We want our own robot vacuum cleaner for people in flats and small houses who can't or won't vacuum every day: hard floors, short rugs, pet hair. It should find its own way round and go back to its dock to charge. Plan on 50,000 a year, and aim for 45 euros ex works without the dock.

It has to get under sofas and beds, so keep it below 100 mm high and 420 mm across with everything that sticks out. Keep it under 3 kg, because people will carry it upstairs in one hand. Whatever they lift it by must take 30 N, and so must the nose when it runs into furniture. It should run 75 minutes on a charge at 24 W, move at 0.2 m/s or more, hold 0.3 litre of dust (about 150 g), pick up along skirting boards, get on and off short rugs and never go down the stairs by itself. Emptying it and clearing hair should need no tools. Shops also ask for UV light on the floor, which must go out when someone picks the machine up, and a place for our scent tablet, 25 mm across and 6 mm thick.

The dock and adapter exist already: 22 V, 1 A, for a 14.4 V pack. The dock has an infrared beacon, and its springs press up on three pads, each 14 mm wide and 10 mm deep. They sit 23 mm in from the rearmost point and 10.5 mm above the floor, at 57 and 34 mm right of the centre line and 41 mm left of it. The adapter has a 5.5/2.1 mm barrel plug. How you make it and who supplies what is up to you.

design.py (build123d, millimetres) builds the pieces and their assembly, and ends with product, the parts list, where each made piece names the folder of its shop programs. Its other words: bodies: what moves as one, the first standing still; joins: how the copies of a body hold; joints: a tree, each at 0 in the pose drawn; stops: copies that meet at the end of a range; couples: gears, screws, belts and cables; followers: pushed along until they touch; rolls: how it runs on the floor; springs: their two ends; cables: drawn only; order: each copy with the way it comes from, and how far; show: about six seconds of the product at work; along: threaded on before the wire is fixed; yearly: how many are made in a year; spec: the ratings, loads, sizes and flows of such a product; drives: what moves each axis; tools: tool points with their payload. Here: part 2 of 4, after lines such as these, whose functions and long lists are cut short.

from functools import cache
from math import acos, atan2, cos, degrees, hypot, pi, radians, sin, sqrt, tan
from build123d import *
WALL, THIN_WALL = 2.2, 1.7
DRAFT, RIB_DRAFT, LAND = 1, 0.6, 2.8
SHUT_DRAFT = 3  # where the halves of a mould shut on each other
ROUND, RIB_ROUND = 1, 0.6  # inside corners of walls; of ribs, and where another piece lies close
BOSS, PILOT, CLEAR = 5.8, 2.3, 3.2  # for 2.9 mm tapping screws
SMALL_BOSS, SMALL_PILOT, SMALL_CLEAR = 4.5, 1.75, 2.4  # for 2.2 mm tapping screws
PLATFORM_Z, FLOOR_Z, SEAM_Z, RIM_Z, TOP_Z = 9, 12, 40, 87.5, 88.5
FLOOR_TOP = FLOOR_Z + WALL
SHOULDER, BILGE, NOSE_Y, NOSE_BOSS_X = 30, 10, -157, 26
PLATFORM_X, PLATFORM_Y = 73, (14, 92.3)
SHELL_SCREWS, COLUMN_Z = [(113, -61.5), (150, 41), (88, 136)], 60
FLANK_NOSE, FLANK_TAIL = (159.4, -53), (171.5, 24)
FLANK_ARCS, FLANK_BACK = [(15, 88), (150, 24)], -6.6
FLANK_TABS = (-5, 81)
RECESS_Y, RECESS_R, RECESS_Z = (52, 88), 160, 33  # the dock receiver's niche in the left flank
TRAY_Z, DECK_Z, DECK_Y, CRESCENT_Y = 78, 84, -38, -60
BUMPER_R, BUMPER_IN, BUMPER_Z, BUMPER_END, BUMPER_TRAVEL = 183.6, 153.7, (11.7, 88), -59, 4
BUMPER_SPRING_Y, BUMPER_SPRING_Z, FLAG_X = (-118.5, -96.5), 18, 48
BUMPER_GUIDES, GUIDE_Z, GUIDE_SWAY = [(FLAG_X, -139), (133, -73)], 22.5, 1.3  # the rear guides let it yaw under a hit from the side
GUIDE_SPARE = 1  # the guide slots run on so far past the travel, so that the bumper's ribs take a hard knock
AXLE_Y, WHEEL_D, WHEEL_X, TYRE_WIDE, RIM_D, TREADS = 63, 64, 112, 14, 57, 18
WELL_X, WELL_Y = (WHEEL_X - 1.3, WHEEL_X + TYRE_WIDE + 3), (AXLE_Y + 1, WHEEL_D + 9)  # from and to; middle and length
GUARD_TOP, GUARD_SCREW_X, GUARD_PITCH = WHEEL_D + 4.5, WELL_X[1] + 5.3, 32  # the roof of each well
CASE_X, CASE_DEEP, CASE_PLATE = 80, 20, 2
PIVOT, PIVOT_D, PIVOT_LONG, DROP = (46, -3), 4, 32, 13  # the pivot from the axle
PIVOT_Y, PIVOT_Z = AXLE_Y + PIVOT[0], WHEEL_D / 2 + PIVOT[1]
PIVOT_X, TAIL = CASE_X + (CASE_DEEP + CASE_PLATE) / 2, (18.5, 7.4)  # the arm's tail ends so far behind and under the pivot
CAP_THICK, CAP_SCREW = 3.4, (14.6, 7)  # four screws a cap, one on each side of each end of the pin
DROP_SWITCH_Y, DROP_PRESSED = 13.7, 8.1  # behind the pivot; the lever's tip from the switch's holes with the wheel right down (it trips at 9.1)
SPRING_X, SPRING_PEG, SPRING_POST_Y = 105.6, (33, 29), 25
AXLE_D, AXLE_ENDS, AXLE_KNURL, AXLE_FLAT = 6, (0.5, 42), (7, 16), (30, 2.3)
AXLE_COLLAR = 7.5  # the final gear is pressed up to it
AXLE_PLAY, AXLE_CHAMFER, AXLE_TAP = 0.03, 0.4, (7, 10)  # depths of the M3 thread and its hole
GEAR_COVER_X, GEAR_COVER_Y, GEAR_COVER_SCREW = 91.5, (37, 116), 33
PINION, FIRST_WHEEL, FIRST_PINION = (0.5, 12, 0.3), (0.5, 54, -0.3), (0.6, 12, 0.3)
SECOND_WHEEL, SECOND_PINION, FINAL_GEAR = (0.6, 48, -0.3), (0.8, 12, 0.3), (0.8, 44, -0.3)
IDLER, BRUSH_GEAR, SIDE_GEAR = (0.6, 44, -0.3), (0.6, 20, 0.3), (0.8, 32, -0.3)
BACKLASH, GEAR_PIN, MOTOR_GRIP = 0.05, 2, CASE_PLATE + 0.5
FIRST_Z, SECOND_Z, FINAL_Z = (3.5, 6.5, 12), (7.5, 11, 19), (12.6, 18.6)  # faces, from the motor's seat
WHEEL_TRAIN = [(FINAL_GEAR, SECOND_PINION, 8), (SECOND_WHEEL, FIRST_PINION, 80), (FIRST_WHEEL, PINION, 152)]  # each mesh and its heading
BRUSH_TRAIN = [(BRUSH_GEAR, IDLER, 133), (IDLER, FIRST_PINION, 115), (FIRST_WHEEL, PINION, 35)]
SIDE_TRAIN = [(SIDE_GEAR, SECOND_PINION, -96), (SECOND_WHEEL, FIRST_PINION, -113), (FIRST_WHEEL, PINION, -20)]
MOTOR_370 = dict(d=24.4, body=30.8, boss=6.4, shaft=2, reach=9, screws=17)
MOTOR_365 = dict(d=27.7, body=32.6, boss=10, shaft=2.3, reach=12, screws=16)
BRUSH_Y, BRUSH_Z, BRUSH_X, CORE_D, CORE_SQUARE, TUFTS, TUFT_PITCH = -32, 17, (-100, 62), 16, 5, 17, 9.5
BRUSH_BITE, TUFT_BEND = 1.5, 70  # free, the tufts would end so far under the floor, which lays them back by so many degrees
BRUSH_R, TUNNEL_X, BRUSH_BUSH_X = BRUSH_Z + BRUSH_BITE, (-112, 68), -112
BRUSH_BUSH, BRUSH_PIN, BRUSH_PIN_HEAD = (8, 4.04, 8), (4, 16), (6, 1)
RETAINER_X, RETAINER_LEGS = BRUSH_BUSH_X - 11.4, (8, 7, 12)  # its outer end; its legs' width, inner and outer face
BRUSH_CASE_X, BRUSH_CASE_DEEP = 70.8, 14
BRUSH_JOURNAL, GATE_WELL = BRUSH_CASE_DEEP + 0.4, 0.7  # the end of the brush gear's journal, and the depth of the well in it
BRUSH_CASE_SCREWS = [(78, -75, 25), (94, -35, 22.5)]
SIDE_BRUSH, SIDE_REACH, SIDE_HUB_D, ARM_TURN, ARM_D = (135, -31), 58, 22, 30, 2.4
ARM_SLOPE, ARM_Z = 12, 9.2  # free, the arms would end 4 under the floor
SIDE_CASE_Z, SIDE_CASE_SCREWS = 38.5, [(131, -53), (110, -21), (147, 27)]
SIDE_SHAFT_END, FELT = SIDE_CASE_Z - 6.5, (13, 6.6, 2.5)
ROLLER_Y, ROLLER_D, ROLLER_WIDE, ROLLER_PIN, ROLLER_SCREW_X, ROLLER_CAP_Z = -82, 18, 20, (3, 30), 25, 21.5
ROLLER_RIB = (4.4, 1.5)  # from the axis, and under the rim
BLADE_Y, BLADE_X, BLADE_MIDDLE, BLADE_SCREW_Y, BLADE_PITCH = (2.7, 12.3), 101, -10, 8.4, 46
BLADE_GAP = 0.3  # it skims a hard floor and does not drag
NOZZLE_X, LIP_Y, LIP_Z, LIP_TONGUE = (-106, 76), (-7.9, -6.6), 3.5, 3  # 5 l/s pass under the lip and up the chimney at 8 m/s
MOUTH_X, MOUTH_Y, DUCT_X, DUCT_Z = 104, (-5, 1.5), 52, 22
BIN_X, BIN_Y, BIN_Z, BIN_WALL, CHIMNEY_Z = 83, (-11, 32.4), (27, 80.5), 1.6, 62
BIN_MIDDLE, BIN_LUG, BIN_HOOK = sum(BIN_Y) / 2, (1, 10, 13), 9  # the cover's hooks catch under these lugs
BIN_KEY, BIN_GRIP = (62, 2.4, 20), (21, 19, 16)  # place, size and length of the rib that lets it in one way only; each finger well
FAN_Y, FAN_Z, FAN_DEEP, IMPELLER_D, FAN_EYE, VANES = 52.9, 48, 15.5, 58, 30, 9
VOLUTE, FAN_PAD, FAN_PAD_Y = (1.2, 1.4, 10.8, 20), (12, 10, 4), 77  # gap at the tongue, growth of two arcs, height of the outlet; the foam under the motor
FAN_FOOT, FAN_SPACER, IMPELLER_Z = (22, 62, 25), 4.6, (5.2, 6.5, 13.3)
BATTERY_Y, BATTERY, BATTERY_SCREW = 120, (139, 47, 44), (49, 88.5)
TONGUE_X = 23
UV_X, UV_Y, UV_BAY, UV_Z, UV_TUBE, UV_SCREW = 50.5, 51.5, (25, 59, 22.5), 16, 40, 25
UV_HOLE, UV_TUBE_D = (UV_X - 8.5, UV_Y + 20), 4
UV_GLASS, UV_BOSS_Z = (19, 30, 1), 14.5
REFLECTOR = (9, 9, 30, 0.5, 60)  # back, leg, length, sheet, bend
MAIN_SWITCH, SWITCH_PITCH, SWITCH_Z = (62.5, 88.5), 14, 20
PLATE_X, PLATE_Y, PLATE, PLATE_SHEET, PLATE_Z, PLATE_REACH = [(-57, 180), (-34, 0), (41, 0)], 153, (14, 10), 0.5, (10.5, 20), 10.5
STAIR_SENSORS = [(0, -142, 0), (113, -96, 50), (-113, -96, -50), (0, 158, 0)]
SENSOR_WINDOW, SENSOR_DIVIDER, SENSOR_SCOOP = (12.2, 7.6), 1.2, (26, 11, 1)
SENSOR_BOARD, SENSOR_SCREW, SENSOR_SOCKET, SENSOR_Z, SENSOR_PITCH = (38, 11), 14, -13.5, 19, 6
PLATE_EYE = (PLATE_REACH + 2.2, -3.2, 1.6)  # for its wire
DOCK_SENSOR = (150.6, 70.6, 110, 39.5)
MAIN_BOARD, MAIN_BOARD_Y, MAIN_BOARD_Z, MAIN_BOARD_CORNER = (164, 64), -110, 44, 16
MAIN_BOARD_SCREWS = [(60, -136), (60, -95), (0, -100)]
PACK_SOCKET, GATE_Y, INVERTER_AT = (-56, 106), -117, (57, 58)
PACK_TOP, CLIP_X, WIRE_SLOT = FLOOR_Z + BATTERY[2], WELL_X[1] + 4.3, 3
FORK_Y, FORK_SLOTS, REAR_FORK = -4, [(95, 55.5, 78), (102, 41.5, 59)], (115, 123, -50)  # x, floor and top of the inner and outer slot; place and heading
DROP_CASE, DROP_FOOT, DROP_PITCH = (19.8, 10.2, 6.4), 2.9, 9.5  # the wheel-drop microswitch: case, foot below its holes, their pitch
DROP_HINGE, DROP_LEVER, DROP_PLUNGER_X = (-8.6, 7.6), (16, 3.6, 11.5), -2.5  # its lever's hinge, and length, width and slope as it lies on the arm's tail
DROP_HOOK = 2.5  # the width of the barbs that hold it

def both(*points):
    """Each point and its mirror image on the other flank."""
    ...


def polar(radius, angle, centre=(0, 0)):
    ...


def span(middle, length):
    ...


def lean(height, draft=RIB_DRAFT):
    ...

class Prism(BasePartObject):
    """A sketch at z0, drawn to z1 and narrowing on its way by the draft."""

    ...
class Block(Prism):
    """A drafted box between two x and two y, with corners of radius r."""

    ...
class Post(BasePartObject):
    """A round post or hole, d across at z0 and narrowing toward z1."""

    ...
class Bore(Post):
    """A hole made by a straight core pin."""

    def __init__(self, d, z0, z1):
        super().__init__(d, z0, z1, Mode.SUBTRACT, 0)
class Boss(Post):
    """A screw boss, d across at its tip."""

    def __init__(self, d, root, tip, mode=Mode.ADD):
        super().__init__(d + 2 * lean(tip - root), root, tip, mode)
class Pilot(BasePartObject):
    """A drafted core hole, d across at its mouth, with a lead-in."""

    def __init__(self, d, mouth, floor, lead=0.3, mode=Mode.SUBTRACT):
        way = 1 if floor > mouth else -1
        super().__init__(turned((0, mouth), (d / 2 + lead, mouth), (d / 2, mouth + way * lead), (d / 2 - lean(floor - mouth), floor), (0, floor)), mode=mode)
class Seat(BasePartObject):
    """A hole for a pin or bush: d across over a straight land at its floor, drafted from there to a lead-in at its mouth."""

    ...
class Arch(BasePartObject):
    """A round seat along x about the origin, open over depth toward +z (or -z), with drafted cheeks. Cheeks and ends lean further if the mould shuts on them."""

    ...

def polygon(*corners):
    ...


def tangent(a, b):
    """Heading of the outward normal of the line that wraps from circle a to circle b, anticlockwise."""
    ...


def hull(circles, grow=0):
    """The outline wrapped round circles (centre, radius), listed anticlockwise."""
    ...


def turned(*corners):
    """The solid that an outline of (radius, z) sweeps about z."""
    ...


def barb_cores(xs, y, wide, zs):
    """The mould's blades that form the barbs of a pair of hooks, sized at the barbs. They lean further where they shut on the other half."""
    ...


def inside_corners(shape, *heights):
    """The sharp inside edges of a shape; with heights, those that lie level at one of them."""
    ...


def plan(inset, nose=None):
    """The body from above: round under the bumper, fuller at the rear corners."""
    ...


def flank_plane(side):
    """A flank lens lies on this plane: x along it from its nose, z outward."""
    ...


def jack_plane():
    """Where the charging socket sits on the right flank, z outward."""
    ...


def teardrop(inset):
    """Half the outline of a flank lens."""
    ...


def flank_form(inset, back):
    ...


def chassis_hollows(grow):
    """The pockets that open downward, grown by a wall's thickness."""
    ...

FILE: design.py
@cache
def chassis_pan(inset):
    with BuildPart() as platform:
        Block(span(0, 2 * (PLATFORM_X - inset)), (PLATFORM_Y[0] + inset, PLATFORM_Y[1] - inset), (FLOOR_Z + 1 + inset, PLATFORM_Z + inset), draft=5)
        with Locations(*both(BATTERY_SCREW)):
            Block((-4.7 - inset, 4.7 + inset), (-4.7 - inset, 12), (PLATFORM_Z - 1, FLOOR_Z + 4), Mode.SUBTRACT, 4.3)
    with BuildPart() as pan:
        Prism(plan(inset), SEAM_Z + bool(inset), FLOOR_Z + inset, draft=DRAFT)
        fillet(pan.faces().sort_by(Axis.Z)[0].edges(), BILGE - inset)
        Block((-100, 100), (-200, NOSE_Y + inset + lean(SEAM_Z, DRAFT)), (0, SEAM_Z + 2), Mode.SUBTRACT, draft=DRAFT)  # flat behind the bumper
        add(platform.part)
    return pan.part


def sensor_place(x, y, turn, z=SENSOR_Z):
    return Location((x, y, z), turn)


def sensor_places():
    return [sensor_place(*at) for at in STAIR_SENSORS]


def plate_places():
    return [Location((x, PLATE_Y), turn) for x, turn in PLATE_X]


def main_board_screws():
    return both(*MAIN_BOARD_SCREWS[:2]) + MAIN_BOARD_SCREWS[2:]


def cap_screws():
    return both(*[(x, y) for x in span(PIVOT_X, 2 * CAP_SCREW[0]) for y in span(PIVOT_Y, 2 * CAP_SCREW[1])])


def guard_screws():
    return both(*[(GUARD_SCREW_X, y) for y in span(WELL_Y[0], GUARD_PITCH)])


def chassis_bosses():
    """Places, height, diameter and pilot of each set of screw bosses that stands on the floor."""
    beside = lambda places, x: [tuple((place * Pos(x, 0)).position)[:2] for place in places]
    big = [(main_board_screws(), MAIN_BOARD_Z), (cap_screws(), PIVOT_Z), (guard_screws(), SEAM_Z), (SIDE_CASE_SCREWS, SIDE_CASE_Z - CASE_PLATE),
           *[([(x, y)], z) for x, y, z in BRUSH_CASE_SCREWS], (both((ROLLER_SCREW_X, ROLLER_Y)), ROLLER_CAP_Z), (both(BUMPER_GUIDES[0]), GUIDE_Z)]
    small = [(beside(sensor_places(), SENSOR_SCREW), SENSOR_Z), (beside(plate_places(), PLATE_REACH), PLATE_Z[1]),
             ([(x, MAIN_SWITCH[1]) for x in span(MAIN_SWITCH[0], SWITCH_PITCH)], SWITCH_Z)]
    return [(*row, BOSS, PILOT) for row in big] + [(*row, SMALL_BOSS, SMALL_PILOT) for row in small] + [(both(FAN_FOOT[:2]), FAN_FOOT[2] - 1.5, 7, PILOT)]


def blade_screws():
    return [(BLADE_MIDDLE + k * BLADE_PITCH, BLADE_SCREW_Y) for k in range(-2, 3)]


def under_screws():
    """The covers' screws, which enter the floor from below."""
    return [*both(BATTERY_SCREW), *both((GEAR_COVER_X, GEAR_COVER_SCREW))]


def guide_slot(grow):
    """x and y of a rear guide's slot, about the post at rest."""
    reach = BOSS / 2 + 0.25 + grow
    return span(0, 2 * (reach + GUIDE_SWAY)), (-reach, reach + BUMPER_TRAVEL + GUIDE_SPARE)


@cache
def chassis_slots():
    """Openings that the mould's upper half forms."""
    with BuildPart() as slots:
        for (x,) in both((TONGUE_X,)):  # for the battery cover's tongues
            Block(span(x, 7.2), (BATTERY_Y + BATTERY[1] / 2 + 0.5, BATTERY_Y + BATTERY[1] / 2 + 4.4), (FLOOR_TOP, 65), draft=-SHUT_DRAFT)
        Block(span(0, ROLLER_WIDE + 1), span(ROLLER_Y, ROLLER_D + 1), (4, FLOOR_TOP + 0.1), r=1.5, draft=-SHUT_DRAFT)
        with Locations((0, ROLLER_Y, ROLLER_D / 2)):
            Arch(ROLLER_PIN[0] + 0.05, span(0, ROLLER_PIN[1] + 0.6), 6, Mode.ADD)
        with Locations(*both(BUMPER_GUIDES[1])):
            Block(*guide_slot(0), (GUIDE_Z, FLOOR_Z - 0.5), r=BOSS / 2)
        with Locations(*both((FLAG_X, NOSE_Y))):  # the bumper's arms pass here
            Block((-6.3, 6.3), (-3, 8.6), (5, SEAM_Z + 3), draft=-SHUT_DRAFT)
        with Locations(*plate_places()):
            Block(span(0, PLATE[0] + 0.7), span(0, PLATE[1] + 0.7), (FLOOR_TOP + 2, PLATE_Z[0]))
        with Locations(Location(jack_plane().origin, -degrees(atan2(jack_plane().z_dir.Y, -jack_plane().z_dir.X)))):  # for the charging socket
            Arch(8.2, (-1.5, 4), 7, Mode.ADD, shut=True)
        for side in (1, -1):  # the flank lenses drop in here
            with Locations(flank_plane(side)):
                add(flank_form(-0.2, FLANK_BACK))
                Block((-0.3, teardrop(-0.3).bounding_box().max.X), (0, side * 4), (FLANK_BACK, 2), draft=0)
    return slots.part


def sensor_window():
    """One half of a stair sensor's window, and the scoop that flares from it."""
    (long, wide), (reach, flare, deep) = SENSOR_WINDOW, SENSOR_SCOOP
    start = long / 2 - 0.3
    with BuildPart() as window:
        with BuildSketch(Plane.XZ):
            Polygon((start, FLOOR_Z), (reach / 2, FLOOR_Z), (start, FLOOR_Z + deep), align=None)
        extrude(amount=flare, both=True)
        Prism(polygon((start, 0.3 - wide / 2), (reach / 2, -flare / 2), (reach / 2, flare / 2), (start, wide / 2 - 0.3)), FLOOR_Z, FLOOR_TOP, Mode.INTERSECT, 0)
        Block((SENSOR_DIVIDER / 2 + 0.1, long / 2), span(0, wide), (FLOOR_Z - 2, SENSOR_Z))
    return window.part


@cache
def chassis_windows():
    """Openings that the mould's lower half forms."""
    with BuildPart() as windows:
        with Locations((0, BRUSH_Y, BRUSH_Z)):  # the brush's drive peg passes here
            Arch(11, (TUNNEL_X[1] - 2, BRUSH_CASE_X + 0.4), -12, Mode.ADD, shut=True)
        with Locations(*both((BUMPER_GUIDES[0][0], BUMPER_SPRING_Y[1]))):  # under the springs' pegs
            Block((-2, 2), (-4, 0.1), (5, BUMPER_SPRING_Z - 1.6), draft=0)
        with Locations(*[sensor_place(x, y, turn + half, 0) for x, y, turn in STAIR_SENSORS for half in (0, 180)]):
            add(sensor_window())
    return windows.part


def chassis_openings():
    """Straight openings in the floor and in the pockets' roofs."""
    with BuildPart() as openings:
        for side in (1, -1):
            Block((side * (WELL_X[0] + 0.1), side * (WELL_X[1] - 0.1)), span(WELL_Y[0], WELL_Y[1] - 0.2), (FLOOR_TOP + 0.1, 5), r=1.2, draft=0)
            Block((side * (CASE_X - 2), side * (CASE_X + CASE_DEEP + 5)), (AXLE_Y - 23, AXLE_Y + 34), (FLOOR_TOP + 0.1, 5), draft=0)
        with Locations(*both((GEAR_COVER_X, GEAR_COVER_Y[1]))):  # for the gear covers' tongues
            Block((-5.4, 5.4), (-6.5, 0.2), (FLOOR_TOP + 0.1, 5), draft=0)
        Block((BRUSH_CASE_X - 0.3, BRUSH_CASE_X + BRUSH_CASE_DEEP + CASE_PLATE + 0.5), (BRUSH_Y - 20, BRUSH_Y + 11), (FLOOR_TOP + 0.1, 5), draft=0)
        with Locations(SIDE_BRUSH):
            Post(14, FLOOR_TOP + 0.1, 5, draft=0)
        Block(span(0, 2 * DUCT_X - 4), (MOUTH_Y[0] + 0.4, MOUTH_Y[1] - 0.4), (DUCT_Z + WALL + 0.1, DUCT_Z - 1), r=2, draft=0)
        with Locations(sensor_place(*DOCK_SENSOR[:3], 0)):
            Block((-4.5, 4.5), (-6, 2), (RECESS_Z + 3, RECESS_Z - 1), draft=0)
        for side in (1, -1):  # for the legs of the brush's retainer
            Block((RETAINER_X - 0.2, RETAINER_X + RETAINER_LEGS[0] + 0.2), [BRUSH_Y + side * y for y in (RETAINER_LEGS[1] - 0.2, RETAINER_LEGS[2] + 0.1)], (FLOOR_TOP + 0.1, 5), draft=0)
        with Locations(MAIN_SWITCH):
            Block((-4.5, 4.5), (-1.6, 1.6), (FLOOR_TOP + 0.1, 5), draft=0)
        with Locations((*PACK_SOCKET, PACK_TOP)):  # for the pack's socket
            Block((-9, 9), (-4, 4), (2, 6), draft=0)
        with Locations(*both(*SHELL_SCREWS)):
            Post(CLEAR, COLUMN_Z - 3, COLUMN_Z + 1, draft=0)
        with Locations(UV_HOLE):  # the UV tube's plug passes here
            Block((-2, 2), (-4.5, 4.5), (UV_BAY[2] - 1, UV_BAY[2] + 3), r=1, draft=0)
    return openings.part


def make_chassis():
    well_top, floor = DECK_Z - WALL - 0.3, PLATFORM_Z + 1
    (wheel_in, wheel_out), wheel_ys = WELL_X, span(*WELL_Y)
    with BuildPart() as bay:  # the bin's bay
        Block(span(0, 2 * BIN_X + 6), (BIN_Y[0] - 3, BIN_Y[1] + 3), (floor, well_top), r=6)
        Block(span(0, 2 * BIN_X + 1.8), (BIN_Y[0] - 0.9, BIN_Y[1] + 0.9), (well_top, floor), Mode.SUBTRACT, 4)
        Block((-50, 40), (BIN_Y[1] - 2, BIN_Y[1] + 6), (well_top, floor), Mode.SUBTRACT)  # the fan's cover closes this
        Block((-90, 90), span(BIN_MIDDLE, BIN_LUG[1] + 5), (well_top, BIN_Z[1] - BIN_LUG[2] - 4), Mode.SUBTRACT)  # for the cover's hooks
        Block(span(BIN_KEY[0], BIN_KEY[1] + 2), (BIN_Y[0] - 5, BIN_Y[0]), (well_top, BIN_Z[1] - BIN_KEY[2] - 2), Mode.SUBTRACT)  # for its key
    with BuildPart() as wells:
        for side in (1, -1):
            Block((side * (wheel_in - 2), side * (wheel_out + 2)), (wheel_ys[0] - 2, wheel_ys[1] + 2), (floor, SEAM_Z), r=3)
            Block((side * (wheel_in - 0.3), side * (wheel_out + 0.3)), (wheel_ys[0] - 0.3, wheel_ys[1] + 0.3), (SEAM_Z, floor), Mode.SUBTRACT, 1.5)
            Block((side * (wheel_in - 3), side * (wheel_in + 1)), span(AXLE_Y + 0.3, 13), (SEAM_Z, FLOOR_TOP + 1.3), Mode.SUBTRACT)  # the wheel's hub rises and falls here
    with BuildPart() as forks:  # the wires are pressed into their slots
        for side in (1, -1):
            for start, (x, _, top) in zip((BIN_X + 1.5, FORK_SLOTS[0][0]), FORK_SLOTS):
                Block((side * start, side * (x + 5)), span(FORK_Y, 1.5 + 2 * lean(FORK_SLOTS[0][2] - floor)), (floor, top))
            for x, low, top in FORK_SLOTS:
                Block(span(side * x, WIRE_SLOT), span(FORK_Y, 6), (FORK_SLOTS[0][2], low), Mode.SUBTRACT)
            with Locations(Location((side * REAR_FORK[0], REAR_FORK[1]), side * REAR_FORK[2])):
                Block((-1.3, 1.3), (-4.5, 4.5), (floor, COLUMN_Z - 3))
                Block((-3, 3), span(0, WIRE_SLOT), (COLUMN_Z - 3, SEAM_Z + 5), Mode.SUBTRACT)
    with BuildPart() as bosses:
        for places, top, boss, _ in chassis_bosses():
            with Locations(*places):
                Boss(boss, floor, top)
        with Locations(*under_screws()):
            Boss(BOSS, floor, FLOOR_Z + 11.5)
        with Locations(*blade_screws()):
            Boss(SMALL_BOSS, floor, FLOOR_Z + 9.5)
        with Locations(sensor_place(*DOCK_SENSOR[:3], 0)):  # boss and rest of the dock board
            with Locations((SENSOR_SCREW, 0)):
                Boss(SMALL_BOSS, RECESS_Z + 0.5, DOCK_SENSOR[3])
            Block(span(SENSOR_SOCKET + 5, 1.6), (-5, 3), (RECESS_Z + 0.5, DOCK_SENSOR[3]))
    with BuildPart() as ribs:  # all that stands on the floor
        with Locations(*both((68, 0), (30, 0))):  # the bin stands on these
            Block((-0.8, 0.8), (MOUTH_Y[1] + 4.5, 20), (floor, BIN_Z[0]))
        peg_z = WHEEL_D / 2 + SPRING_PEG[1]
        with Locations(*both((SPRING_X, SPRING_POST_Y))):  # posts of the drop springs
            Block((-1.1, 1.1), (-9, 0), (floor, peg_z - 3.2))
            Boss(2.9, floor, peg_z + 4)
        with Locations(*both(*[(x, PIVOT_Y) for x in span(PIVOT_X, CASE_DEEP + CASE_PLATE + 4)])):  # the pivots' saddles
            Block((-1.8, 1.8), span(0, 2 * CAP_SCREW[1]), (floor, PIVOT_Z))
        inner, outer = span(PIVOT_X, 2 * CAP_SCREW[0])
        with Locations(*both(*[(inner - 2.9, y) for y in span(PIVOT_Y, 2 * CAP_SCREW[1])], (outer + 2.9, PIVOT_Y - CAP_SCREW[1] - 1.3))):  # ties from their bosses to the walls
            Block((-1.6, 1.6), (-2, 2), (floor, PIVOT_Z - 0.5))
        with Locations(*both((PIVOT_X - 1, PIVOT_Y + TAIL[0] - 2))):  # the upper stop of each wheel
            Block((-13, 13), (-1.4, 1.4), (floor, PIVOT_Z - TAIL[1]))
        with Locations((0, FAN_PAD_Y)):  # a stool for the pad under the fan's motor
            top = FAN_Z - MOTOR_365["d"] / 2 - 0.7 * FAN_PAD[2]
            Block((-1.1, 1.1), span(0, FAN_PAD[1] - 1), (floor, top))
            with GridLocations(1, FAN_PAD[1] - 2, 1, 2):
                Block(span(0, FAN_PAD[0]), (-1, 1), (floor, top))
        with Locations(*both((BUMPER_GUIDES[0][0], BUMPER_SPRING_Y[1]))):  # seats of the bumper's springs
            Block((-4.5, 4.5), (0, 2.4), (floor, BUMPER_SPRING_Z + 4.5))
            Block((-1.6, 1.6), (-3, 1), (BUMPER_SPRING_Z - 1.6, BUMPER_SPRING_Z + 1.6))
        with Locations(*[place * Pos(0, 0, -SENSOR_Z) for place in sensor_places()]):  # hoods of the stair sensors
            Block(span(0, SENSOR_WINDOW[0] + 3.2), span(0, SENSOR_WINDOW[1] + 3.2), (floor, SENSOR_Z))
        with Locations(*both(BUMPER_GUIDES[1])):  # collars of its rear guides
            Block(*guide_slot(WALL), (floor, GUIDE_Z - 0.3), r=BOSS / 2 + WALL)
        with Locations(*[(x - 2.9 * x / abs(x), y) for x, y in guard_screws()]):  # ties from the guards' bosses to the wells
            Block((-1.6, 1.6), (-2, 2), (floor, SEAM_Z - 0.5))
        with Locations((0, -62)):  # a beam before the brush
            Block((-106, 64), (-0.8, 0.8), (floor, FLOOR_TOP + 7))
        for side in (1, -1):  # backing for the flank lenses
            for along in (FLANK_TABS[0] + 2.5, FLANK_TABS[1] - 2.5):
                at = flank_plane(side).from_local_coords((along, 0, FLANK_BACK - 1.45))
                with Locations(Location((at.X, at.Y), -side * degrees(atan2(FLANK_TAIL[0] - FLANK_NOSE[0], FLANK_TAIL[1] - FLANK_NOSE[1])))):
                    Block((-1.35, 1.35), (-2.5, 2.5), (floor, SEAM_Z + 1))
        add([bay.part, wells.part, forks.part, bosses.part, chassis_hollows(WALL)])
        fillet([edge for edge in inside_corners(ribs.part) if edge.length > 55], ROUND)  # where the bin's bay meets the forks, the tunnel and the mouth
        fillet([edge for edge in inside_corners(ribs.part, UV_BAY[2] + WALL, RECESS_Z + WALL) if edge.length > 21], ROUND)  # and walls stand on the hoods
        with BuildPart(mode=Mode.INTERSECT):
            add(chassis_pan(WALL / 2))
            Post(400, SEAM_Z, 90)
    with BuildPart() as chassis:
        add(chassis_pan(0))
        Prism(plan(WALL / 2 + 0.1, NOSE_Y), SEAM_Z, SEAM_Z + 2)  # lip inside the top shell
        with Locations(*both((NOSE_BOSS_X, NOSE_Y + 0.8))):  # two round bosses on the nose
            Post(5.6, SEAM_Z, FLOOR_TOP + 1)
        add(chassis_pan(WALL), mode=Mode.SUBTRACT)
        Prism(plan(WALL - 0.05, NOSE_Y), SEAM_Z + 3, SEAM_Z + 0.5, Mode.SUBTRACT)
        add(ribs.part)
        with Locations(*both((ROLLER_WIDE / 2 + 4.6, ROLLER_Y))):  # blisters that hold the roller's pin
            Block((-4.2, 4.2), (-3.7, 3.7), (FLOOR_Z + 0.1, ROLLER_D / 2 - 3.3))
        with Locations(*[sensor_place(*at, FLOOR_Z) for at in STAIR_SENSORS]):  # a blade parts each sensor's lamp from its eye
            Block(span(0, SENSOR_DIVIDER), span(0, SENSOR_WINDOW[1] + 1.6), (0, -1.2))
        with Locations(*plate_places()):  # plinths of the charging plates
            Block(span(0, PLATE[0] + 3.4), span(0, PLATE[1] + 3.4), (FLOOR_Z, PLATE_Z[0] + PLATE_SHEET), r=1)
        add([chassis_hollows(0), chassis_openings(), chassis_slots(), chassis_windows()], mode=Mode.SUBTRACT)
        with Locations(*[(UV_X, y) for y in span(UV_Y, 2 * UV_SCREW)]):  # the lamp guard's bosses hang in its bay
            Boss(SMALL_BOSS, UV_BAY[2], UV_BOSS_Z)
            Pilot(SMALL_PILOT, UV_BOSS_Z, UV_BAY[2] + 0.7)
        with Locations(*both((PIVOT_X, PIVOT_Y, PIVOT_Z))):
            Arch(PIVOT_D + 0.05, span(0, PIVOT_LONG), 3)
        with BuildPart(mode=Mode.SUBTRACT):
            for places, top, _, pilot in chassis_bosses():
                with Locations(*places):
                    Pilot(pilot, top, max(top - 8 * pilot, FLOOR_Z + 1.2), mode=Mode.ADD)
            with Locations(*under_screws()):
                Pilot(PILOT, FLOOR_Z, FLOOR_Z + 10, mode=Mode.ADD)
            with Locations(*blade_screws()):
                Pilot(SMALL_PILOT, FLOOR_Z, FLOOR_Z + 8, mode=Mode.ADD)
            with Locations(sensor_place(*DOCK_SENSOR[:3], 0) * Pos(SENSOR_SCREW, 0)):
                Pilot(SMALL_PILOT, DOCK_SENSOR[3], RECESS_Z + 1, mode=Mode.ADD)
        floors = [face for face in chassis.faces().filter_by(Plane.XY) if face.area > 300]
        walls = [edge for face in floors for edge in face.edges() if edge.length > 21]
        islands = [edge for face in floors for wire in face.inner_wires() if pi * BOSS < wire.length < 65 for edge in wire.edges()]  # bosses, posts and hoods
        roots = [edge for edge in inside_corners(chassis.part, FLOOR_TOP, PLATFORM_Z + WALL) if edge in walls + islands]
        tight = both((*BUMPER_GUIDES[0], FLOOR_TOP), (*BATTERY_SCREW, FLOOR_TOP))  # an arm slides round these bosses, or a wall stands close
        fillet([edge for edge in roots if all(edge.distance_to(at) > BOSS / 2 + ROUND for at in tight)], ROUND)
    return chassis.part


def make_battery_cover():
    front, rear = PLATFORM_Y[1] + 0.7, BATTERY_Y + BATTERY[1] / 2 + 3
    under, mouth = FLOOR_Z - WALL, BATTERY_Y + BATTERY[1] / 2 + 0.7
    with BuildPart() as cover:
        Block(span(0, BATTERY[0] + 6), (front, mouth), (FLOOR_Z, under), r=1)
        with Locations(*both(BATTERY_SCREW)):
            Block((-4, 4), (-4, 6), (FLOOR_Z, under), r=3.8)
            Bore(CLEAR, under, FLOOR_Z)
        Block((-10, 10), (front - 1, front + 2), (under, under + 1.1), Mode.SUBTRACT)  # nail notch
        with Locations(*both((TONGUE_X, 0))):  # tongues
            Block((-3, 3), (mouth - 1.2, mouth), (FLOOR_TOP + 2, FLOOR_Z - 0.5), draft=0)
            Block((-3, 3), (mouth - 1.2, rear), (FLOOR_TOP + 2, FLOOR_TOP + 0.05), draft=0)
    return cover.part


def make_gear_cover():
    """Origin: on its centre line, level with the axle, where it meets the floor."""
    front, rear = (y - AXLE_Y for y in GEAR_COVER_Y)
    with BuildPart() as cover:
        Block((-17, 17), (front, rear), (0, -2), r=1.5)
        with Locations((0, GEAR_COVER_SCREW - AXLE_Y)):
            Block((-4.5, 4.5), (-4.5, 7), (0, -2), r=4.2)
            Bore(CLEAR, -2, 0)
        Block((-13, 13), (-20.5, 32), (0, -2), Mode.SUBTRACT, 1)  # the gearcase sinks through here
        Block((-5, 5), (rear - 2, rear), (WALL + 2, -0.5), draft=0)  # tongue
        Block((-5, 5), (rear - 2, rear + 3), (WALL + 2, WALL + 0.05), draft=0)
    return cover.part


def make_roller():
    """A barrel about z."""
    r, half = ROLLER_D / 2, ROLLER_WIDE / 2
    with BuildPart() as roller:
        with BuildSketch(Plane.XZ):
            with BuildLine():
                ThreePointArc((r - 2, -half), (r, 0), (r - 2, half))
                bore = ROLLER_PIN[0] / 2 + 0.1
                side = [(r - 2, half), (r - 3.3, half), (r - 3.5, 1.2), (bore + 1.7, 1.2), (bore + 1.5, half + 0.4), (bore + lean(half), half + 0.4)]
                Polyline(*side, (bore, 0), *[(x, -z) for x, z in reversed(side)])
            make_face()
        revolve(axis=Axis.Z)
        with PolarLocations(ROLLER_RIB[0], 3):  # the gate lies on one of these ribs, sunk in the flank
            Block((-1.8, 1.8), (-0.8, 0.8), (1, half - ROLLER_RIB[1]))
    return roller.part


def make_roller_cap():
    """Origin: over the roller, where it meets its bosses.."""
    with BuildPart() as cap:
        Block(span(0, 2 * ROLLER_SCREW_X + 9), (-12, 12), (0, WALL), r=5)
        with Locations((0, 11), (0, -11)):
            Block((-11, 11), (-0.8, 0.8), (0, FLOOR_TOP + 0.2 - ROLLER_CAP_Z))
        with Locations(*both((13, 0))):  # these bear on the pin
            Block((-2, 2), (-1.45, 1.45), (0, (ROLLER_D + ROLLER_PIN[0]) / 2 - ROLLER_CAP_Z))
        with Locations(*both((ROLLER_SCREW_X, 0))):
            Bore(CLEAR, 0, WALL)
    return cap.part


def cap_windows():
    """The mould reaches through these, under the hooks' barbs."""
    return barb_cores((DROP_CASE[0] / 2 - 1.2, DROP_CASE[0] / 2 + 0.1), DROP_SWITCH_Y, DROP_HOOK, (DROP_PRESSED + DROP_FOOT + 0.05, 0))


def make_pivot_cap():
    """It bridges both ends of the pivot pin, stops the dropped arm and holds its switch, lever down. Origin: the middle of the pin.."""
    (long, high, thick), top = DROP_CASE, DROP_PRESSED + DROP_FOOT + 0.05
    inside, outside = (CASE_DEEP + CASE_PLATE) / 2 + 0.5, CAP_SCREW[0] + BOSS / 2
    with BuildPart() as cap:
        Block((-outside, outside), (-CAP_SCREW[1] - 3.4, DROP_SWITCH_Y + thick / 2 + 2), (0, CAP_THICK), r=2)
        Block((-inside, inside), (-15, DROP_SWITCH_Y - thick / 2 - 2), (CAP_THICK, 0), Mode.SUBTRACT, 1)
        for side in (1, -1):
            Block((side * (inside + 0.1), side * (outside - 0.1)), span(0, 2 * CAP_SCREW[1] - BOSS - 0.4), (CAP_THICK, PIVOT_D / 2 + 4.2))
        Arch(PIVOT_D + 0.05, span(0, PIVOT_LONG + 0.6), -1)  # closed at both ends
        with GridLocations(2 * CAP_SCREW[0], 2 * CAP_SCREW[1], 2, 2):
            Seat(CLEAR, CAP_THICK, 0)
        with Locations((0, DROP_SWITCH_Y)):  # the switch's pocket
            Block(span(0, long - 4), span(0, thick + 3.6), (CAP_THICK, top - 3))
            Block(span(0, long + 0.5), span(0, thick + 0.3), (top - 3, top - high - 0.05), Mode.SUBTRACT)
            Block(span(0, long - 0.6), span(0, DROP_LEVER[1] + 0.8), (0, CAP_THICK), Mode.SUBTRACT, draft=0)
        with BuildPart():  # and its hooks, which taper to their barbs
            with BuildSketch(Plane.XZ.offset(-DROP_SWITCH_Y)):
                for side in (1, -1):
                    hook = [(-0.45, CAP_THICK), (1.6, CAP_THICK), (1.35, top + 1.6), (0.3, top + 1.6), (-0.45, top + 0.3)]
                    Polygon(*[(side * (long / 2 + x), z) for x, z in hook][::side], align=None)
            extrude(amount=DROP_HOOK, both=True)
            Block((-long, long), span(DROP_SWITCH_Y, DROP_HOOK + 2 * lean(top, SHUT_DRAFT)), (0, top + 2), Mode.INTERSECT, draft=SHUT_DRAFT)
        add(cap_windows(), mode=Mode.SUBTRACT)
    return cap.part


def make_wheel_guard():
    """The roof of a wheel's well, with a clip for the wires. Origin: the middle of the well's rim.."""
    middle, half, high = sum(WELL_X) / 2, (WELL_X[1] - WELL_X[0]) / 2 + THIN_WALL, GUARD_TOP - SEAM_Z
    radius = ((WELL_Y[1] / 2 + THIN_WALL) ** 2 + high**2) / (2 * high)
    with BuildPart() as guard:
        Block((0, GUARD_SCREW_X - middle + 3.6), span(0, GUARD_PITCH + 7.2), (0, CASE_PLATE), r=3)
        for inset, mode in ((0, Mode.ADD), (THIN_WALL, Mode.SUBTRACT)):
            with BuildPart(mode=mode):
                Block((inset - half, half - inset), span(0, 2 * radius + 2), (0, high + 1))
                with Locations((0, 0, high - radius)):
                    Cylinder(radius - inset, 4 * half, rotation=(0, 90, 0), mode=Mode.INTERSECT)
                fillet(edges().filter_by(GeomType.ELLIPSE), ROUND + THIN_WALL - inset)
        with Locations((2 * CLIP_X - WELL_X[1] - THIN_WALL - middle, 0)):
            Block((0, 1.8), (-5, 5), (CASE_PLATE, COLUMN_Z - SEAM_Z))
        with Locations(*[(GUARD_SCREW_X - middle, y) for y in span(0, GUARD_PITCH)]):
            Bore(CLEAR, 0, CASE_PLATE)
    return guard.part


def make_blade():
    """A soft nozzle: its blade and two skirts skim the floor, and the air comes in under its front lip. Origin: on its middle screw, at the chassis."""
    (front, rear), lip = ([y - BLADE_SCREW_Y for y in ys] for ys in (BLADE_Y, LIP_Y))
    ends = lambda inset: (NOZZLE_X[0] - BLADE_MIDDLE + inset, NOZZLE_X[1] - BLADE_MIDDLE - inset)
    with BuildPart() as blade:
        Block((-BLADE_X, BLADE_X), (front + 0.2, rear), (0, -1.5))
        Block(ends(0), (lip[0], front + 1.6), (0, BLADE_GAP - FLOOR_Z), r=1)
        Block(ends(1.5), (lip[1] + lean(FLOOR_Z), front + lean(FLOOR_Z)), (-FLOOR_Z, 0), Mode.SUBTRACT)
        Block(ends(2), (lip[0] - 1, lip[1] + 1), (-FLOOR_Z, LIP_Z - FLOOR_Z), Mode.SUBTRACT)
        Block(ends(3), lip, (0, LIP_TONGUE - 0.3))
        with GridLocations(BLADE_PITCH, 1, 5, 1):
            Bore(4.5, -1.5, 0)
    return blade.part


def make_clamp_strip():
    """Origin: on its middle screw, where it meets the blade."""
    front, rear = (y - BLADE_SCREW_Y for y in BLADE_Y)
    with BuildPart() as strip:
        Block((-BLADE_X, BLADE_X), (front + 1.9, rear), (0, -2.8))
        Block((1 - BLADE_X, BLADE_X - 1), span(0, 5.2), (-2.8, -2), Mode.SUBTRACT)  # the screws' heads lie between its raised edges
        with GridLocations(BLADE_PITCH, 1, 5, 1):
            Post(4.4, 0, 1.5)  # spacers keep the screws from crushing the blade
            Bore(SMALL_CLEAR - 0.1, -2, 1.5)
    return strip.part


def make_charging_plate():
    """Origin: the middle of its face."""
    t, high, half = PLATE_SHEET, PLATE_Z[1] - PLATE_Z[0], PLATE[0] / 2
    with BuildPart() as plate:
        with BuildSketch(Plane.XZ):
            with BuildLine():
                FilletPolyline((-half, t / 2), (half - t / 2, t / 2), (half - t / 2, high + t / 2), (PLATE_REACH + 4, high + t / 2), radius=1.5 * t)
            trace(line_width=t)
        extrude(amount=PLATE[1] / 2, both=True)
        with Locations((PLATE_REACH, 0)):
            Bore(SMALL_CLEAR, high, high + t)
        with Locations(PLATE_EYE[:2]):
            Bore(PLATE_EYE[2], high, high + t)
    return plate.part

def make_lamp_guard():
    """The frame of the UV tube's quartz window. Origin: its middle, flush with the platform."""
    top, (wide, long, thick) = UV_BOSS_Z - PLATFORM_Z, UV_GLASS
    with BuildPart() as guard:
        Block(span(0, UV_BAY[0] - 1.2), span(0, UV_BAY[1] - 1.2), (0, 2), r=8.4)  # its gate's vestige stays clear of the bay
        Block(span(0, wide - 2), span(0, long - 2), (0, 2), Mode.SUBTRACT, 2)
        Block(span(0, wide + 0.4), span(0, long + 0.4), (2, 2 - thick), Mode.SUBTRACT)
        with Locations((0, UV_SCREW), (0, -UV_SCREW)):  # cups for sunk screws
            Boss(7.2, 2, top)
            Post(4.8, 0, top - 1.6, Mode.SUBTRACT)
            Bore(SMALL_CLEAR, 0, top)
    return guard.part


def make_reflector():
    """A channel along y. Origin: the middle of its back.."""
    back, leg, length, t, angle = REFLECTOR
    knees = both((back / 2, -t / 2))
    tips = both(polar(leg, -angle, knees[0]))
    with BuildPart() as reflector:
        with BuildSketch(Plane.XZ):
            with BuildLine():
                FilletPolyline(tips[1], knees[1], knees[0], tips[0], radius=2.5 * t)
            trace(line_width=t)
        extrude(amount=length / 2, both=True)
    return reflector.part


def make_tube_cradle():
    """Origin: on the tube's axis.."""
    below, above = UV_Z - PLATFORM_Z - 2, UV_BAY[2] - UV_Z
    with BuildPart() as cradle:
        with BuildSketch():
            with Locations((0, (above - below) / 2)):
                RectangleRounded(12, above + below + 0.6, 1)
            Circle(UV_TUBE_D / 2 - 0.1, mode=Mode.SUBTRACT)
        extrude(amount=3)
    return cradle.part


# ---------------------------------------------------------------- gears and gearcases


def teeth(module, count, shift):
    """An involute gear of 20 degrees, with a tooth on +x."""
    pitch, press = module * count / 2, radians(20)
    base, tip, root = pitch * cos(press), pitch + module * (0.95 + shift), pitch - module * (1.25 - shift)
    half = (pi / 2 + 2 * shift * tan(press) - BACKLASH / module) / count + tan(press) - press
    radii = [max(base, root), (2 * max(base, root) + tip) / 3, tip]
    flank = [(r, degrees(half - tan(acos(base / r)) + acos(base / r))) for r in radii]
    edges = []
    for k in range(count):
        at = 360 * k / count
        rise, fall = [polar(r, at - a) for r, a in flank], [polar(r, at + a) for r, a in reversed(flank)]
        ahead = polar(radii[0], at + 360 / count - flank[0][1])
        gap = [polar(root, at + flank[0][1]), polar(root, at + 360 / count - flank[0][1])] if root < base else []
        edges += [Edge.make_three_point_arc(*rise), Edge.make_line(rise[-1], fall[0]), Edge.make_three_point_arc(*fall)]
        edges += [Edge.make_line(a, b) for a, b in zip([fall[-1], *gap], [*gap, ahead])]
    return Face(Wire(edges))


def tip_radius(gear):
    module, count, shift = gear
    return module * (count / 2 + 1 + shift)


def shafts(train, hand=1):
    """Centre and turn of each shaft, from the output to the motor, with the teeth in mesh."""
    at, turn, found = (0, 0), 0, [((0, 0), 0)]
    for (module, driven, _), (_, driver, _), heading in train:
        heading = heading if hand > 0 else 180 - heading
        at, turn = polar(module * (driven + driver) / 2, heading, at), heading + 180 + (180 + (heading - turn) * driven) / driver
        found.append((at, turn))
    return found


def motor_turn(train, hand=1):
    """The motor's screws stand square to its mesh."""
    return (train[-1][2] if hand > 0 else 180 - train[-1][2]) + 90


def make_pinion():
    with BuildPart() as pinion:
        Prism(teeth(*PINION), FIRST_Z[0] - 0.7, FIRST_Z[1] + 0.6, draft=0)
        Post(4.4, FIRST_Z[1], MOTOR_370["reach"] + 1.2)
        Seat(MOTOR_370["shaft"] - 0.06, FIRST_Z[0] - 0.7, MOTOR_370["reach"], 0.2, land=6)  # it stops on the shaft's end
    return pinion.part


def compound_gear(wheel, pinion, faces):
    low, step, high = faces
    with BuildPart() as gear:
        Prism(teeth(*wheel), low, step, draft=0)
        Prism(teeth(*pinion), step, high, draft=0)
        with BuildSketch(Plane.XY.offset(low)):
            Circle(tip_radius(wheel) - 3)
            Circle(3.2, mode=Mode.SUBTRACT)
        extrude(amount=1.2, mode=Mode.SUBTRACT)
        Seat(GEAR_PIN + 0.12, low, high, 0.2, land=high - low)
    return gear.part


def make_first_gear():
    return compound_gear(FIRST_WHEEL, FIRST_PINION, FIRST_Z)


def make_second_gear():
    return compound_gear(SECOND_WHEEL, SECOND_PINION, SECOND_Z)


def webbed_gear(gear, hub):
    """A toothed rim on a web, round a hub of that diameter."""
    low, high = FINAL_Z
    with BuildPart() as wheel:
        Prism(teeth(*gear), low, high, draft=0)
        with BuildSketch(Plane.XY.offset(low), Plane.XY.offset(high - 1.9)):
            Circle(tip_radius(gear) - 4)
            Circle(hub / 2, mode=Mode.SUBTRACT)
        extrude(amount=1.9, mode=Mode.SUBTRACT)
    return wheel.part


def make_final_gear():
    with BuildPart() as gear:
        add(webbed_gear(FINAL_GEAR, 11))
        Post(11, FINAL_Z[0], 6.2)
        for mouth in (6.2, FINAL_Z[1]):
            Seat(AXLE_D - 0.08, mouth, sum(AXLE_KNURL) / 2, land=LAND / 2)
    return gear.part


def make_side_gear():
    """The side brush's gear, in one with its shaft."""
    with BuildPart() as gear:
        add(webbed_gear(SIDE_GEAR, 4.4))
        Post(3, FINAL_Z[0], FINAL_Z[0] - 3, draft=0)
        Post(8.4, FINAL_Z[1] - 1.9, CASE_DEEP - 0.2)
        Post(7, CASE_DEEP - 0.2, SIDE_SHAFT_END - 4)
        Block((-2.3, 2.3), (-2.3, 2.3), (SIDE_SHAFT_END - 4, SIDE_SHAFT_END))
        Pilot(SMALL_PILOT, SIDE_SHAFT_END, FINAL_Z[0] + 1.4)
    return gear.part


def make_idler():
    low, high, _ = SECOND_Z
    with BuildPart() as gear:
        Prism(teeth(*IDLER), low, high, draft=0)
        with BuildSketch(Plane.XY.offset(low)):
            Circle(tip_radius(IDLER) - 3)
            Circle(2.8, mode=Mode.SUBTRACT)
        extrude(amount=1.2, mode=Mode.SUBTRACT)
        Post(5, high, high + 2)
        Seat(GEAR_PIN + 0.12, low, high + 2, 0.2, land=high + 2 - low)
    return gear.part


def make_brush_gear():
    low = SECOND_Z[0] - 0.2
    with BuildPart() as gear:
        Prism(teeth(*BRUSH_GEAR), low, FIRST_Z[2], draft=0)
        Post(9.6, low, 0)
        Post(3.5, FIRST_Z[2], BRUSH_JOURNAL, draft=0)
        Post(2.2, BRUSH_JOURNAL, BRUSH_JOURNAL - GATE_WELL, Mode.SUBTRACT, 20)  # the gate's vestige stays inside this well
        Block(span(0, CORE_SQUARE + 0.1), span(0, CORE_SQUARE + 0.1), (0, 9.5), Mode.SUBTRACT)  # the brush's socket, with a lead-in
        Block(span(0, CORE_SQUARE + 1.3), span(0, CORE_SQUARE + 1.3), (0, 0.8), Mode.SUBTRACT, draft=45)
    return gear.part


def case_screws(circles, places):
    """Screw places beside the outline: after which circle, and how far along the line that follows it."""
    found = []
    for k, part in places:
        a, b = circles[k], circles[(k + 1) % len(circles)]
        start, end = (Vector(polar(r + THIN_WALL + 1.4, tangent(a, b), centre)) for centre, r in (a, b))
        found.append(tuple(start + (end - start) * part)[:2])
    return found


@cache
def gearcase(kind):
    """Inner outline, screws, depth, train, and each pin's centre with the faces of its gear."""
    train = {"wheel": WHEEL_TRAIN, "brush": BRUSH_TRAIN, "side": SIDE_TRAIN}[kind]
    out, second, first, motor = (at for at, _ in shafts(train))
    first_room, motor_room = (first, tip_radius(FIRST_WHEEL) + 0.9), (motor, 11.5)
    if kind == "wheel":
        circles, places = [(out, tip_radius(FINAL_GEAR) + 0.9), (PIVOT, 5.8), first_room, motor_room], [(1, 0.75), (2, 0.5), (3, 0.6)]
    elif kind == "brush":
        circles, places = [(out, 8.2), motor_room, first_room, (second, tip_radius(IDLER) + 0.9)], [(0, 0.6), (1, 0.5), (2, 0.6)]
    else:
        circles, places = [(out, tip_radius(SIDE_GEAR) + 0.9), first_room, motor_room], [(0, 0.85), (1, 0.5), (2, 0.5)]
    second_faces = (SECOND_Z[0], SECOND_Z[1] + 2) if kind == "brush" else (SECOND_Z[0], SECOND_Z[2])
    pins = [(first, FIRST_Z[0], FIRST_Z[2]), (second, *second_faces)]
    return circles, case_screws(circles, places), BRUSH_CASE_DEEP if kind == "brush" else CASE_DEEP, train, pins


def case_tray(kind):
    """The deep half of a gearcase: the motor seats on its back, at z = 0."""
    circles, screws, deep, train, pins = gearcase(kind)
    with BuildPart() as tray:
        Prism(hull(circles, THIN_WALL + 2 * lean(deep)), 0, deep)
        with Locations(*screws):
            Boss(SMALL_BOSS + 0.4, 0, deep)
        Prism(hull(circles, lean(deep)), deep, CASE_PLATE, Mode.SUBTRACT)
        fillet(inside_corners(tray.part, CASE_PLATE), ROUND)
        with Locations(*screws):
            Pilot(SMALL_PILOT, deep, deep - 8.5)
            Post(2.2, 0, deep - 10, Mode.SUBTRACT)
        for at, low, _ in pins:
            with Locations(at):
                Boss(SMALL_BOSS - 0.1, CASE_PLATE, low - 0.2)
                Seat(GEAR_PIN - 0.02, low - 0.2, 1, 0.2)
        with Locations(Location(shafts(train)[-1][0], motor_turn(train))):
            Bore(MOTOR_370["boss"] + 0.1, 0, CASE_PLATE)
            with Locations(*both((MOTOR_370["screws"] / 2, 0))):
                Post(5.4, CASE_PLATE, MOTOR_GRIP)
                Bore(2.8, 0, MOTOR_GRIP)
    return tray.part


def case_cover(kind):
    """The flat half of a gearcase, with a lip that keeps hair out."""
    circles, screws, deep, _, pins = gearcase(kind)
    with BuildPart() as cover:
        Prism(hull(circles, THIN_WALL + lean(deep)), deep, deep + CASE_PLATE)
        with Locations(*screws):
            Post(SMALL_BOSS + 0.4, deep, deep + CASE_PLATE)
            Bore(SMALL_CLEAR, deep, deep + CASE_PLATE)
        Prism(hull(circles, lean(deep) - 0.15) - hull(circles, lean(deep) - 1.2), deep, deep - 1, draft=0)
        for at, _, high in pins:
            with Locations(at):
                Boss(SMALL_BOSS, deep, high + 0.2)
                Seat(GEAR_PIN + 0.04, high + 0.2, deep + CASE_PLATE - 0.95, 0.2)
    return cover.part


@cache
def make_left_gearcase():
    (px, py), (long, low) = PIVOT, TAIL
    tail = [polar(6.5, -DROP, PIVOT), polar(6.8, -52, PIVOT), (px + long - 5, py - low), (px + long, py - low), (px + long, py - lean(long, DROP))]
    with BuildPart() as case:
        add(case_tray("wheel"))
        Prism(polygon(*tail), 0, CASE_DEEP)  # the tail rests on a rib; with the wheel right down it lies flat under the cap, on the switch's lever
        Boss(13.6, CASE_PLATE, 6)
        Post(13.6, 0, -1.3)
        Seat(9.92, 6, 0, 0.4)  # seat of a 6 x 10 x 6 sintered bush
        with Locations(PIVOT):
            Boss(7.6, CASE_PLATE, CASE_DEEP)
            Seat(PIVOT_D + 0.12, CASE_DEEP, 0, land=6)
    return case.part


@cache
def make_left_gearcase_cover():
    face = CASE_DEEP + CASE_PLATE
    with BuildPart() as cover:
        add(case_cover("wheel"))
        Boss(13.6, face, CASE_DEEP + 7.3)
        Seat(9.92, CASE_DEEP, CASE_DEEP + 6, 0.4)  # seat of a 6 x 10 x 6 sintered bush
        Bore(AXLE_D + 0.6, CASE_DEEP, CASE_DEEP + 8)
        with Locations(PIVOT):
            Bore(PIVOT_D + 0.12, CASE_DEEP - 1, face)
        with Locations(SPRING_PEG):
            Boss(3.4, face, SPRING_X - CASE_X + 2.8)
    return cover.part


def make_right_gearcase():
    return mirror(make_left_gearcase(), Plane.YZ)


def make_right_gearcase_cover():
    return mirror(make_left_gearcase_cover(), Plane.YZ)


def make_brush_gearcase():
    x, y, z = BRUSH_CASE_SCREWS[0]
    ear_x, ear_y, ear_z = y - BRUSH_Y, z - BRUSH_Z, x - BRUSH_CASE_X
    with BuildPart() as case:
        add(case_tray("brush"))
        Boss(13, CASE_PLATE, SECOND_Z[0] - 0.4)
        Pilot(9.8, SECOND_Z[0] - 0.4, 0)
        Block((ear_x - 4, -27.6), (ear_y - 0.07, ear_y + 2.5), (0, BRUSH_CASE_DEEP))  # slotted foot
        with Locations(Location((ear_x, 0, ear_z), 90)):
            Arch(CLEAR, (ear_y - 1, ear_y + 4), BRUSH_CASE_DEEP)
    return case.part


def make_brush_gearcase_cover():
    x, y, z = BRUSH_CASE_SCREWS[1]
    ear_x, ear_y, ear_z, face = y - BRUSH_Y, z - BRUSH_Z, x - BRUSH_CASE_X, BRUSH_CASE_DEEP + CASE_PLATE
    with BuildPart() as cover:
        add(case_cover("brush"))
        Boss(7, BRUSH_CASE_DEEP, FIRST_Z[2] + 0.2)
        Pilot(3.65, FIRST_Z[2] + 0.2, BRUSH_CASE_DEEP + 1)
        Block(span(ear_x, 10), (ear_y - 0.07, ear_y + 2.5), (face, ear_z + 4))  # slotted foot
        with Locations(Location((ear_x, 0, ear_z), 90)):
            Arch(CLEAR, (ear_y - 1, ear_y + 4), 5)
    return cover.part


def side_ears():
    return [(x - SIDE_BRUSH[0], SIDE_BRUSH[1] - y) for x, y in SIDE_CASE_SCREWS]


def make_side_gearcase():
    circles = gearcase("side")[0]
    with BuildPart() as ears:
        for ear in side_ears():
            nearest = min((centre for centre, _ in circles), key=lambda centre: hypot(ear[0] - centre[0], ear[1] - centre[1]))
            Prism(hull([(ear, 4), (nearest, 7)]), 0, CASE_PLATE)
        Prism(hull(circles, 0.8), 0, CASE_PLATE, Mode.SUBTRACT, 0)
        with Locations(*side_ears()):
            Bore(CLEAR, 0, CASE_PLATE)
    with BuildPart() as case:
        add([case_tray("side"), ears.part])
        Boss(5, CASE_PLATE, FINAL_Z[0] - 0.2)
        Pilot(3.15, FINAL_Z[0] - 0.2, 1.5, 0.15)
    return case.part


def make_side_gearcase_cover():
    with BuildPart() as cover:
        add(case_cover("side"))
        Boss(11.5, CASE_DEEP + CASE_PLATE, CASE_DEEP + 6)
        Pilot(7.15, CASE_DEEP, CASE_DEEP + 6)
    return cover.part


def make_felt_washer():
    with BuildPart() as washer:
        with BuildSketch():
            Circle(FELT[0] / 2)
            Circle(FELT[1] / 2, mode=Mode.SUBTRACT)
        extrude(amount=FELT[2])
    return washer.part


# ---------------------------------------------------------------- wheels and brushes


def make_axle():
    """Along z, measured from the motor's seat.."""
    (start, end), (flat_from, flat_at) = AXLE_ENDS, AXLE_FLAT
    with BuildPart() as axle:
        Post(AXLE_D - AXLE_PLAY, start, end, draft=0)
        chamfer(axle.edges().filter_by(GeomType.CIRCLE), AXLE_CHAMFER)
        Post(AXLE_D, *AXLE_KNURL, draft=0)  # knurled for the final gear
        Post(AXLE_COLLAR, FINAL_Z[1], CASE_DEEP - 0.2, draft=0)
        Block((flat_at, 4), (-4, 4), (flat_from, end), Mode.SUBTRACT, draft=0)
        Seat(3, end, end - AXLE_TAP[0], 0.2, land=AXLE_TAP[0])  # M3
        Bore(2.5, end, end - AXLE_TAP[1])
    return axle.part


def make_wheel():
    """About z, from the tyre's inboard face."""
    hub_in, hub_out = AXLE_FLAT[0] - WHEEL_X + CASE_X, AXLE_ENDS[1] - WHEEL_X + CASE_X
    web, r = TYRE_WIDE - 4, RIM_D / 2
    with BuildPart() as wheel:
        add(turned((0, hub_in), (4.9, hub_in), (5.1, web), (r - 1.8, web), (r - 1.65, 0), (r, 0), (r + 0.15, TYRE_WIDE - 1.2), (r + 1.5, TYRE_WIDE - 1.2), (r + 1.5, TYRE_WIDE),
                   (r - 1.8, TYRE_WIDE), (r - 2, web + 1.8), (0, web + 1.8)))
        with PolarLocations(r / 2 + 1.6, 10):
            Block((-11.5, 11.5), (-0.65, 0.65), (web, 1.5))
        fillet([edge for edge in inside_corners(wheel.part) if 1.6 < edge.center().Z < web + 1.9], RIB_ROUND)
        with PolarLocations(r - 0.2, TREADS // 3, 180 / TREADS):  # keys for the tyre
            Post(2.4, TYRE_WIDE - 1.2, 0)
        with BuildSketch(mode=Mode.PRIVATE) as bore:  # D bore for the axle's flat
            Circle(AXLE_D / 2 + lean(hub_out - hub_in))
            with Locations((AXLE_FLAT[1] + lean(hub_out - hub_in), 0)):
                Rectangle(3, 8, align=(Align.MIN, Align.CENTER), mode=Mode.SUBTRACT)
        Prism(bore.sketch, hub_in, hub_out, Mode.SUBTRACT)
        Bore(CLEAR, 0, TYRE_WIDE)
    return wheel.part


def make_tyre():
    wide, r = TYRE_WIDE - 1.2, RIM_D / 2 - 0.6  # stretched over the rim
    with BuildPart() as tyre:
        add(turned((r, 0), (WHEEL_D / 2 - 0.8, 0), (WHEEL_D / 2, 0.8), (WHEEL_D / 2, wide - 0.8), (WHEEL_D / 2 - 0.8, wide), (r + 0.15, wide)))
        with PolarLocations(WHEEL_D / 2 + 0.4, TREADS):
            Bore(3.2, 0, wide)
        with PolarLocations(RIM_D / 2 - 0.2, TREADS // 3, 180 / TREADS):  # for the wheel's keys
            Post(2.4, wide, 0, Mode.SUBTRACT)
    return tyre.part


def core_section():
    """The brush core's outline and its square hole: four T slots take the bristle strips."""
    slot = [(polar(CORE_D / 2, -36)), polar(CORE_D / 2, -20), (CORE_D / 2 - 0.2, -1.1), (5.9, -1.1), (5.9, -1.8), (4, -1.8)]
    quarter = slot + [(x, -y) for x, y in reversed(slot)]
    outline = [polar(hypot(x, y), degrees(atan2(y, x)) + 90 * k) for k in range(4) for x, y in quarter]
    return outline, [polar(CORE_SQUARE / sqrt(2), 45 + 90 * k) for k in range(4)]


def make_brush_core():
    outline, hole = core_section()
    with BuildPart() as core:
        with BuildSketch():
            Polygon(*outline, align=None)
            Polygon(*hole, align=None, mode=Mode.SUBTRACT)
        extrude(amount=BRUSH_X[1] - BRUSH_X[0])
    return core.part


def make_bristle_strip(tufts):
    """A row of nylon tufts in a backing strip. A row with one tuft fewer sweeps the gaps of a full one.
    As bought, the tufts stand straight out to BRUSH_R and so press BRUSH_BITE into the floor."""
    length, free = BRUSH_X[1] - BRUSH_X[0], BRUSH_R - CORE_D / 2
    tuft = [(5.5, 1.2), (13, 2.7), (BRUSH_R, 2.5)]
    with BuildPart() as strip:
        with BuildSketch(Plane.XZ):
            with Locations((0, length / 2)), GridLocations(1, TUFT_PITCH, 1, tufts):
                Polygon(*[(r, -half) for r, half in tuft], *reversed(tuft), align=None)
        extrude(amount=free, both=True)
        with BuildSketch():
            with BuildLine():
                root = Line((5, 0), (CORE_D / 2, 0))
                JernArc(root @ 1, root % 1, free / radians(TUFT_BEND), -TUFT_BEND)
            trace(line_width=1.6)
            Circle(BRUSH_Z - 0.1, mode=Mode.INTERSECT)
        extrude(amount=length, mode=Mode.INTERSECT)
        Block((4.05, 5.85), (-1.75, 1.75), (0.1, length - 0.1), draft=0)
    return strip.part


def brush_cap():
    """A hair guard that closes the T slots, with a square plug for the core. Origin: the core's end."""
    with BuildPart() as cap:
        Post(CORE_D + 5, 0, 2.5)
        Block(span(0, CORE_SQUARE + 0.1), span(0, CORE_SQUARE + 0.1), (0, -10))
    return cap.part


def make_drive_cap():
    reach = BRUSH_CASE_X + 6 - BRUSH_X[1]
    with BuildPart() as cap:
        add(brush_cap())
        Block(span(0, CORE_SQUARE + 0.1), span(0, CORE_SQUARE + 0.1), (2.5, reach))
        Post(2.2, -10, -0.5, Mode.SUBTRACT)
        Post(2.2, reach, 2, Mode.SUBTRACT)
    return cap.part


def make_idle_cap():
    reach = BRUSH_X[0] - BRUSH_BUSH_X - 0.3
    with BuildPart() as cap:
        add(brush_cap())
        Post(7.6, 2.5, reach)
        Seat(BRUSH_PIN[0] - 0.1, reach, reach + BRUSH_BUSH[2] + 0.6 - BRUSH_PIN[1], land=8)  # the pin stops on its floor, and leaves the bush free to turn
        Post(2.2, -10, 2, Mode.SUBTRACT)
    return cap.part


def make_brush_retainer():
    """The cradle of the brush's bush. It snaps into the floor, and comes out when its ears are pinched. Origin: on the brush's axis, at its own outer end."""
    (wide, inner, outer), floor, leg = RETAINER_LEGS, FLOOR_Z - BRUSH_Z, 1.3
    bend = ((inner + outer) / 2, 8)
    with BuildSketch() as legs:
        with Locations(bend):
            Circle((outer - inner) / 2)
            Circle((outer - inner) / 2 - leg, mode=Mode.SUBTRACT)
            Rectangle(outer, outer, align=(Align.CENTER, Align.MAX), mode=Mode.SUBTRACT)
        add(polygon((inner, floor - 1), (inner + leg, floor - 1), (inner + leg, bend[1]), (inner, bend[1])))
        barb = [(outer, floor + WALL + 0.05), (outer + 0.8, floor + WALL + 0.05), (outer + 0.8, floor + WALL + 0.5), (outer, floor + WALL + 3)]
        add(polygon((outer - leg, floor - 4), (outer, floor - 4), *barb, (outer, bend[1]), (outer - leg, bend[1])))
        mirror(about=Plane.YZ)
    long = BRUSH_BUSH_X - RETAINER_X - 0.3
    with BuildPart() as retainer:
        Block(span(0, 2 * (inner + leg) + 0.4), (floor - 2, floor), (0, long))
        Block((-3.7, 3.7), (floor - 1, floor + 2.5), (0, long))
        Bore(BRUSH_BUSH[0] + 0.05, 0, long)
        Block((-3.5, 3.5), (floor - 1, 1.5), (0, 1.8))  # the head of the brush's pin runs against this
        Prism(legs.sketch, 0, wide)
    return retainer.part


def arm_places():
    """Each bundle's z runs out along its arm, from the hub's axis."""
    return [Pos(0, 0, ARM_Z) * Rot(0, 0, ARM_TURN + 90 * k) * Rot(0, 90 + ARM_SLOPE, 0) for k in range(4)]


def make_bristle_bundle(bent=True):
    """Straight as bought; in use the floor bends it up."""
    held, free = SIDE_HUB_D / 2 + 2, SIDE_REACH - SIDE_HUB_D / 2 - 2
    rise = (SIDE_REACH * sin(radians(ARM_SLOPE)) + ARM_D / 2 - ARM_Z) / cos(radians(ARM_SLOPE))
    with BuildPart() as bundle:
        Post(ARM_D, 5, held if bent else SIDE_REACH, draft=0)
        if bent:
            radius = free**2 / (2 * rise)
            revolve(bundle.faces().sort_by(Axis.Z)[-1], Axis((-radius, 0, held), (0, -1, 0)), degrees(free / radius))
    return bundle.part
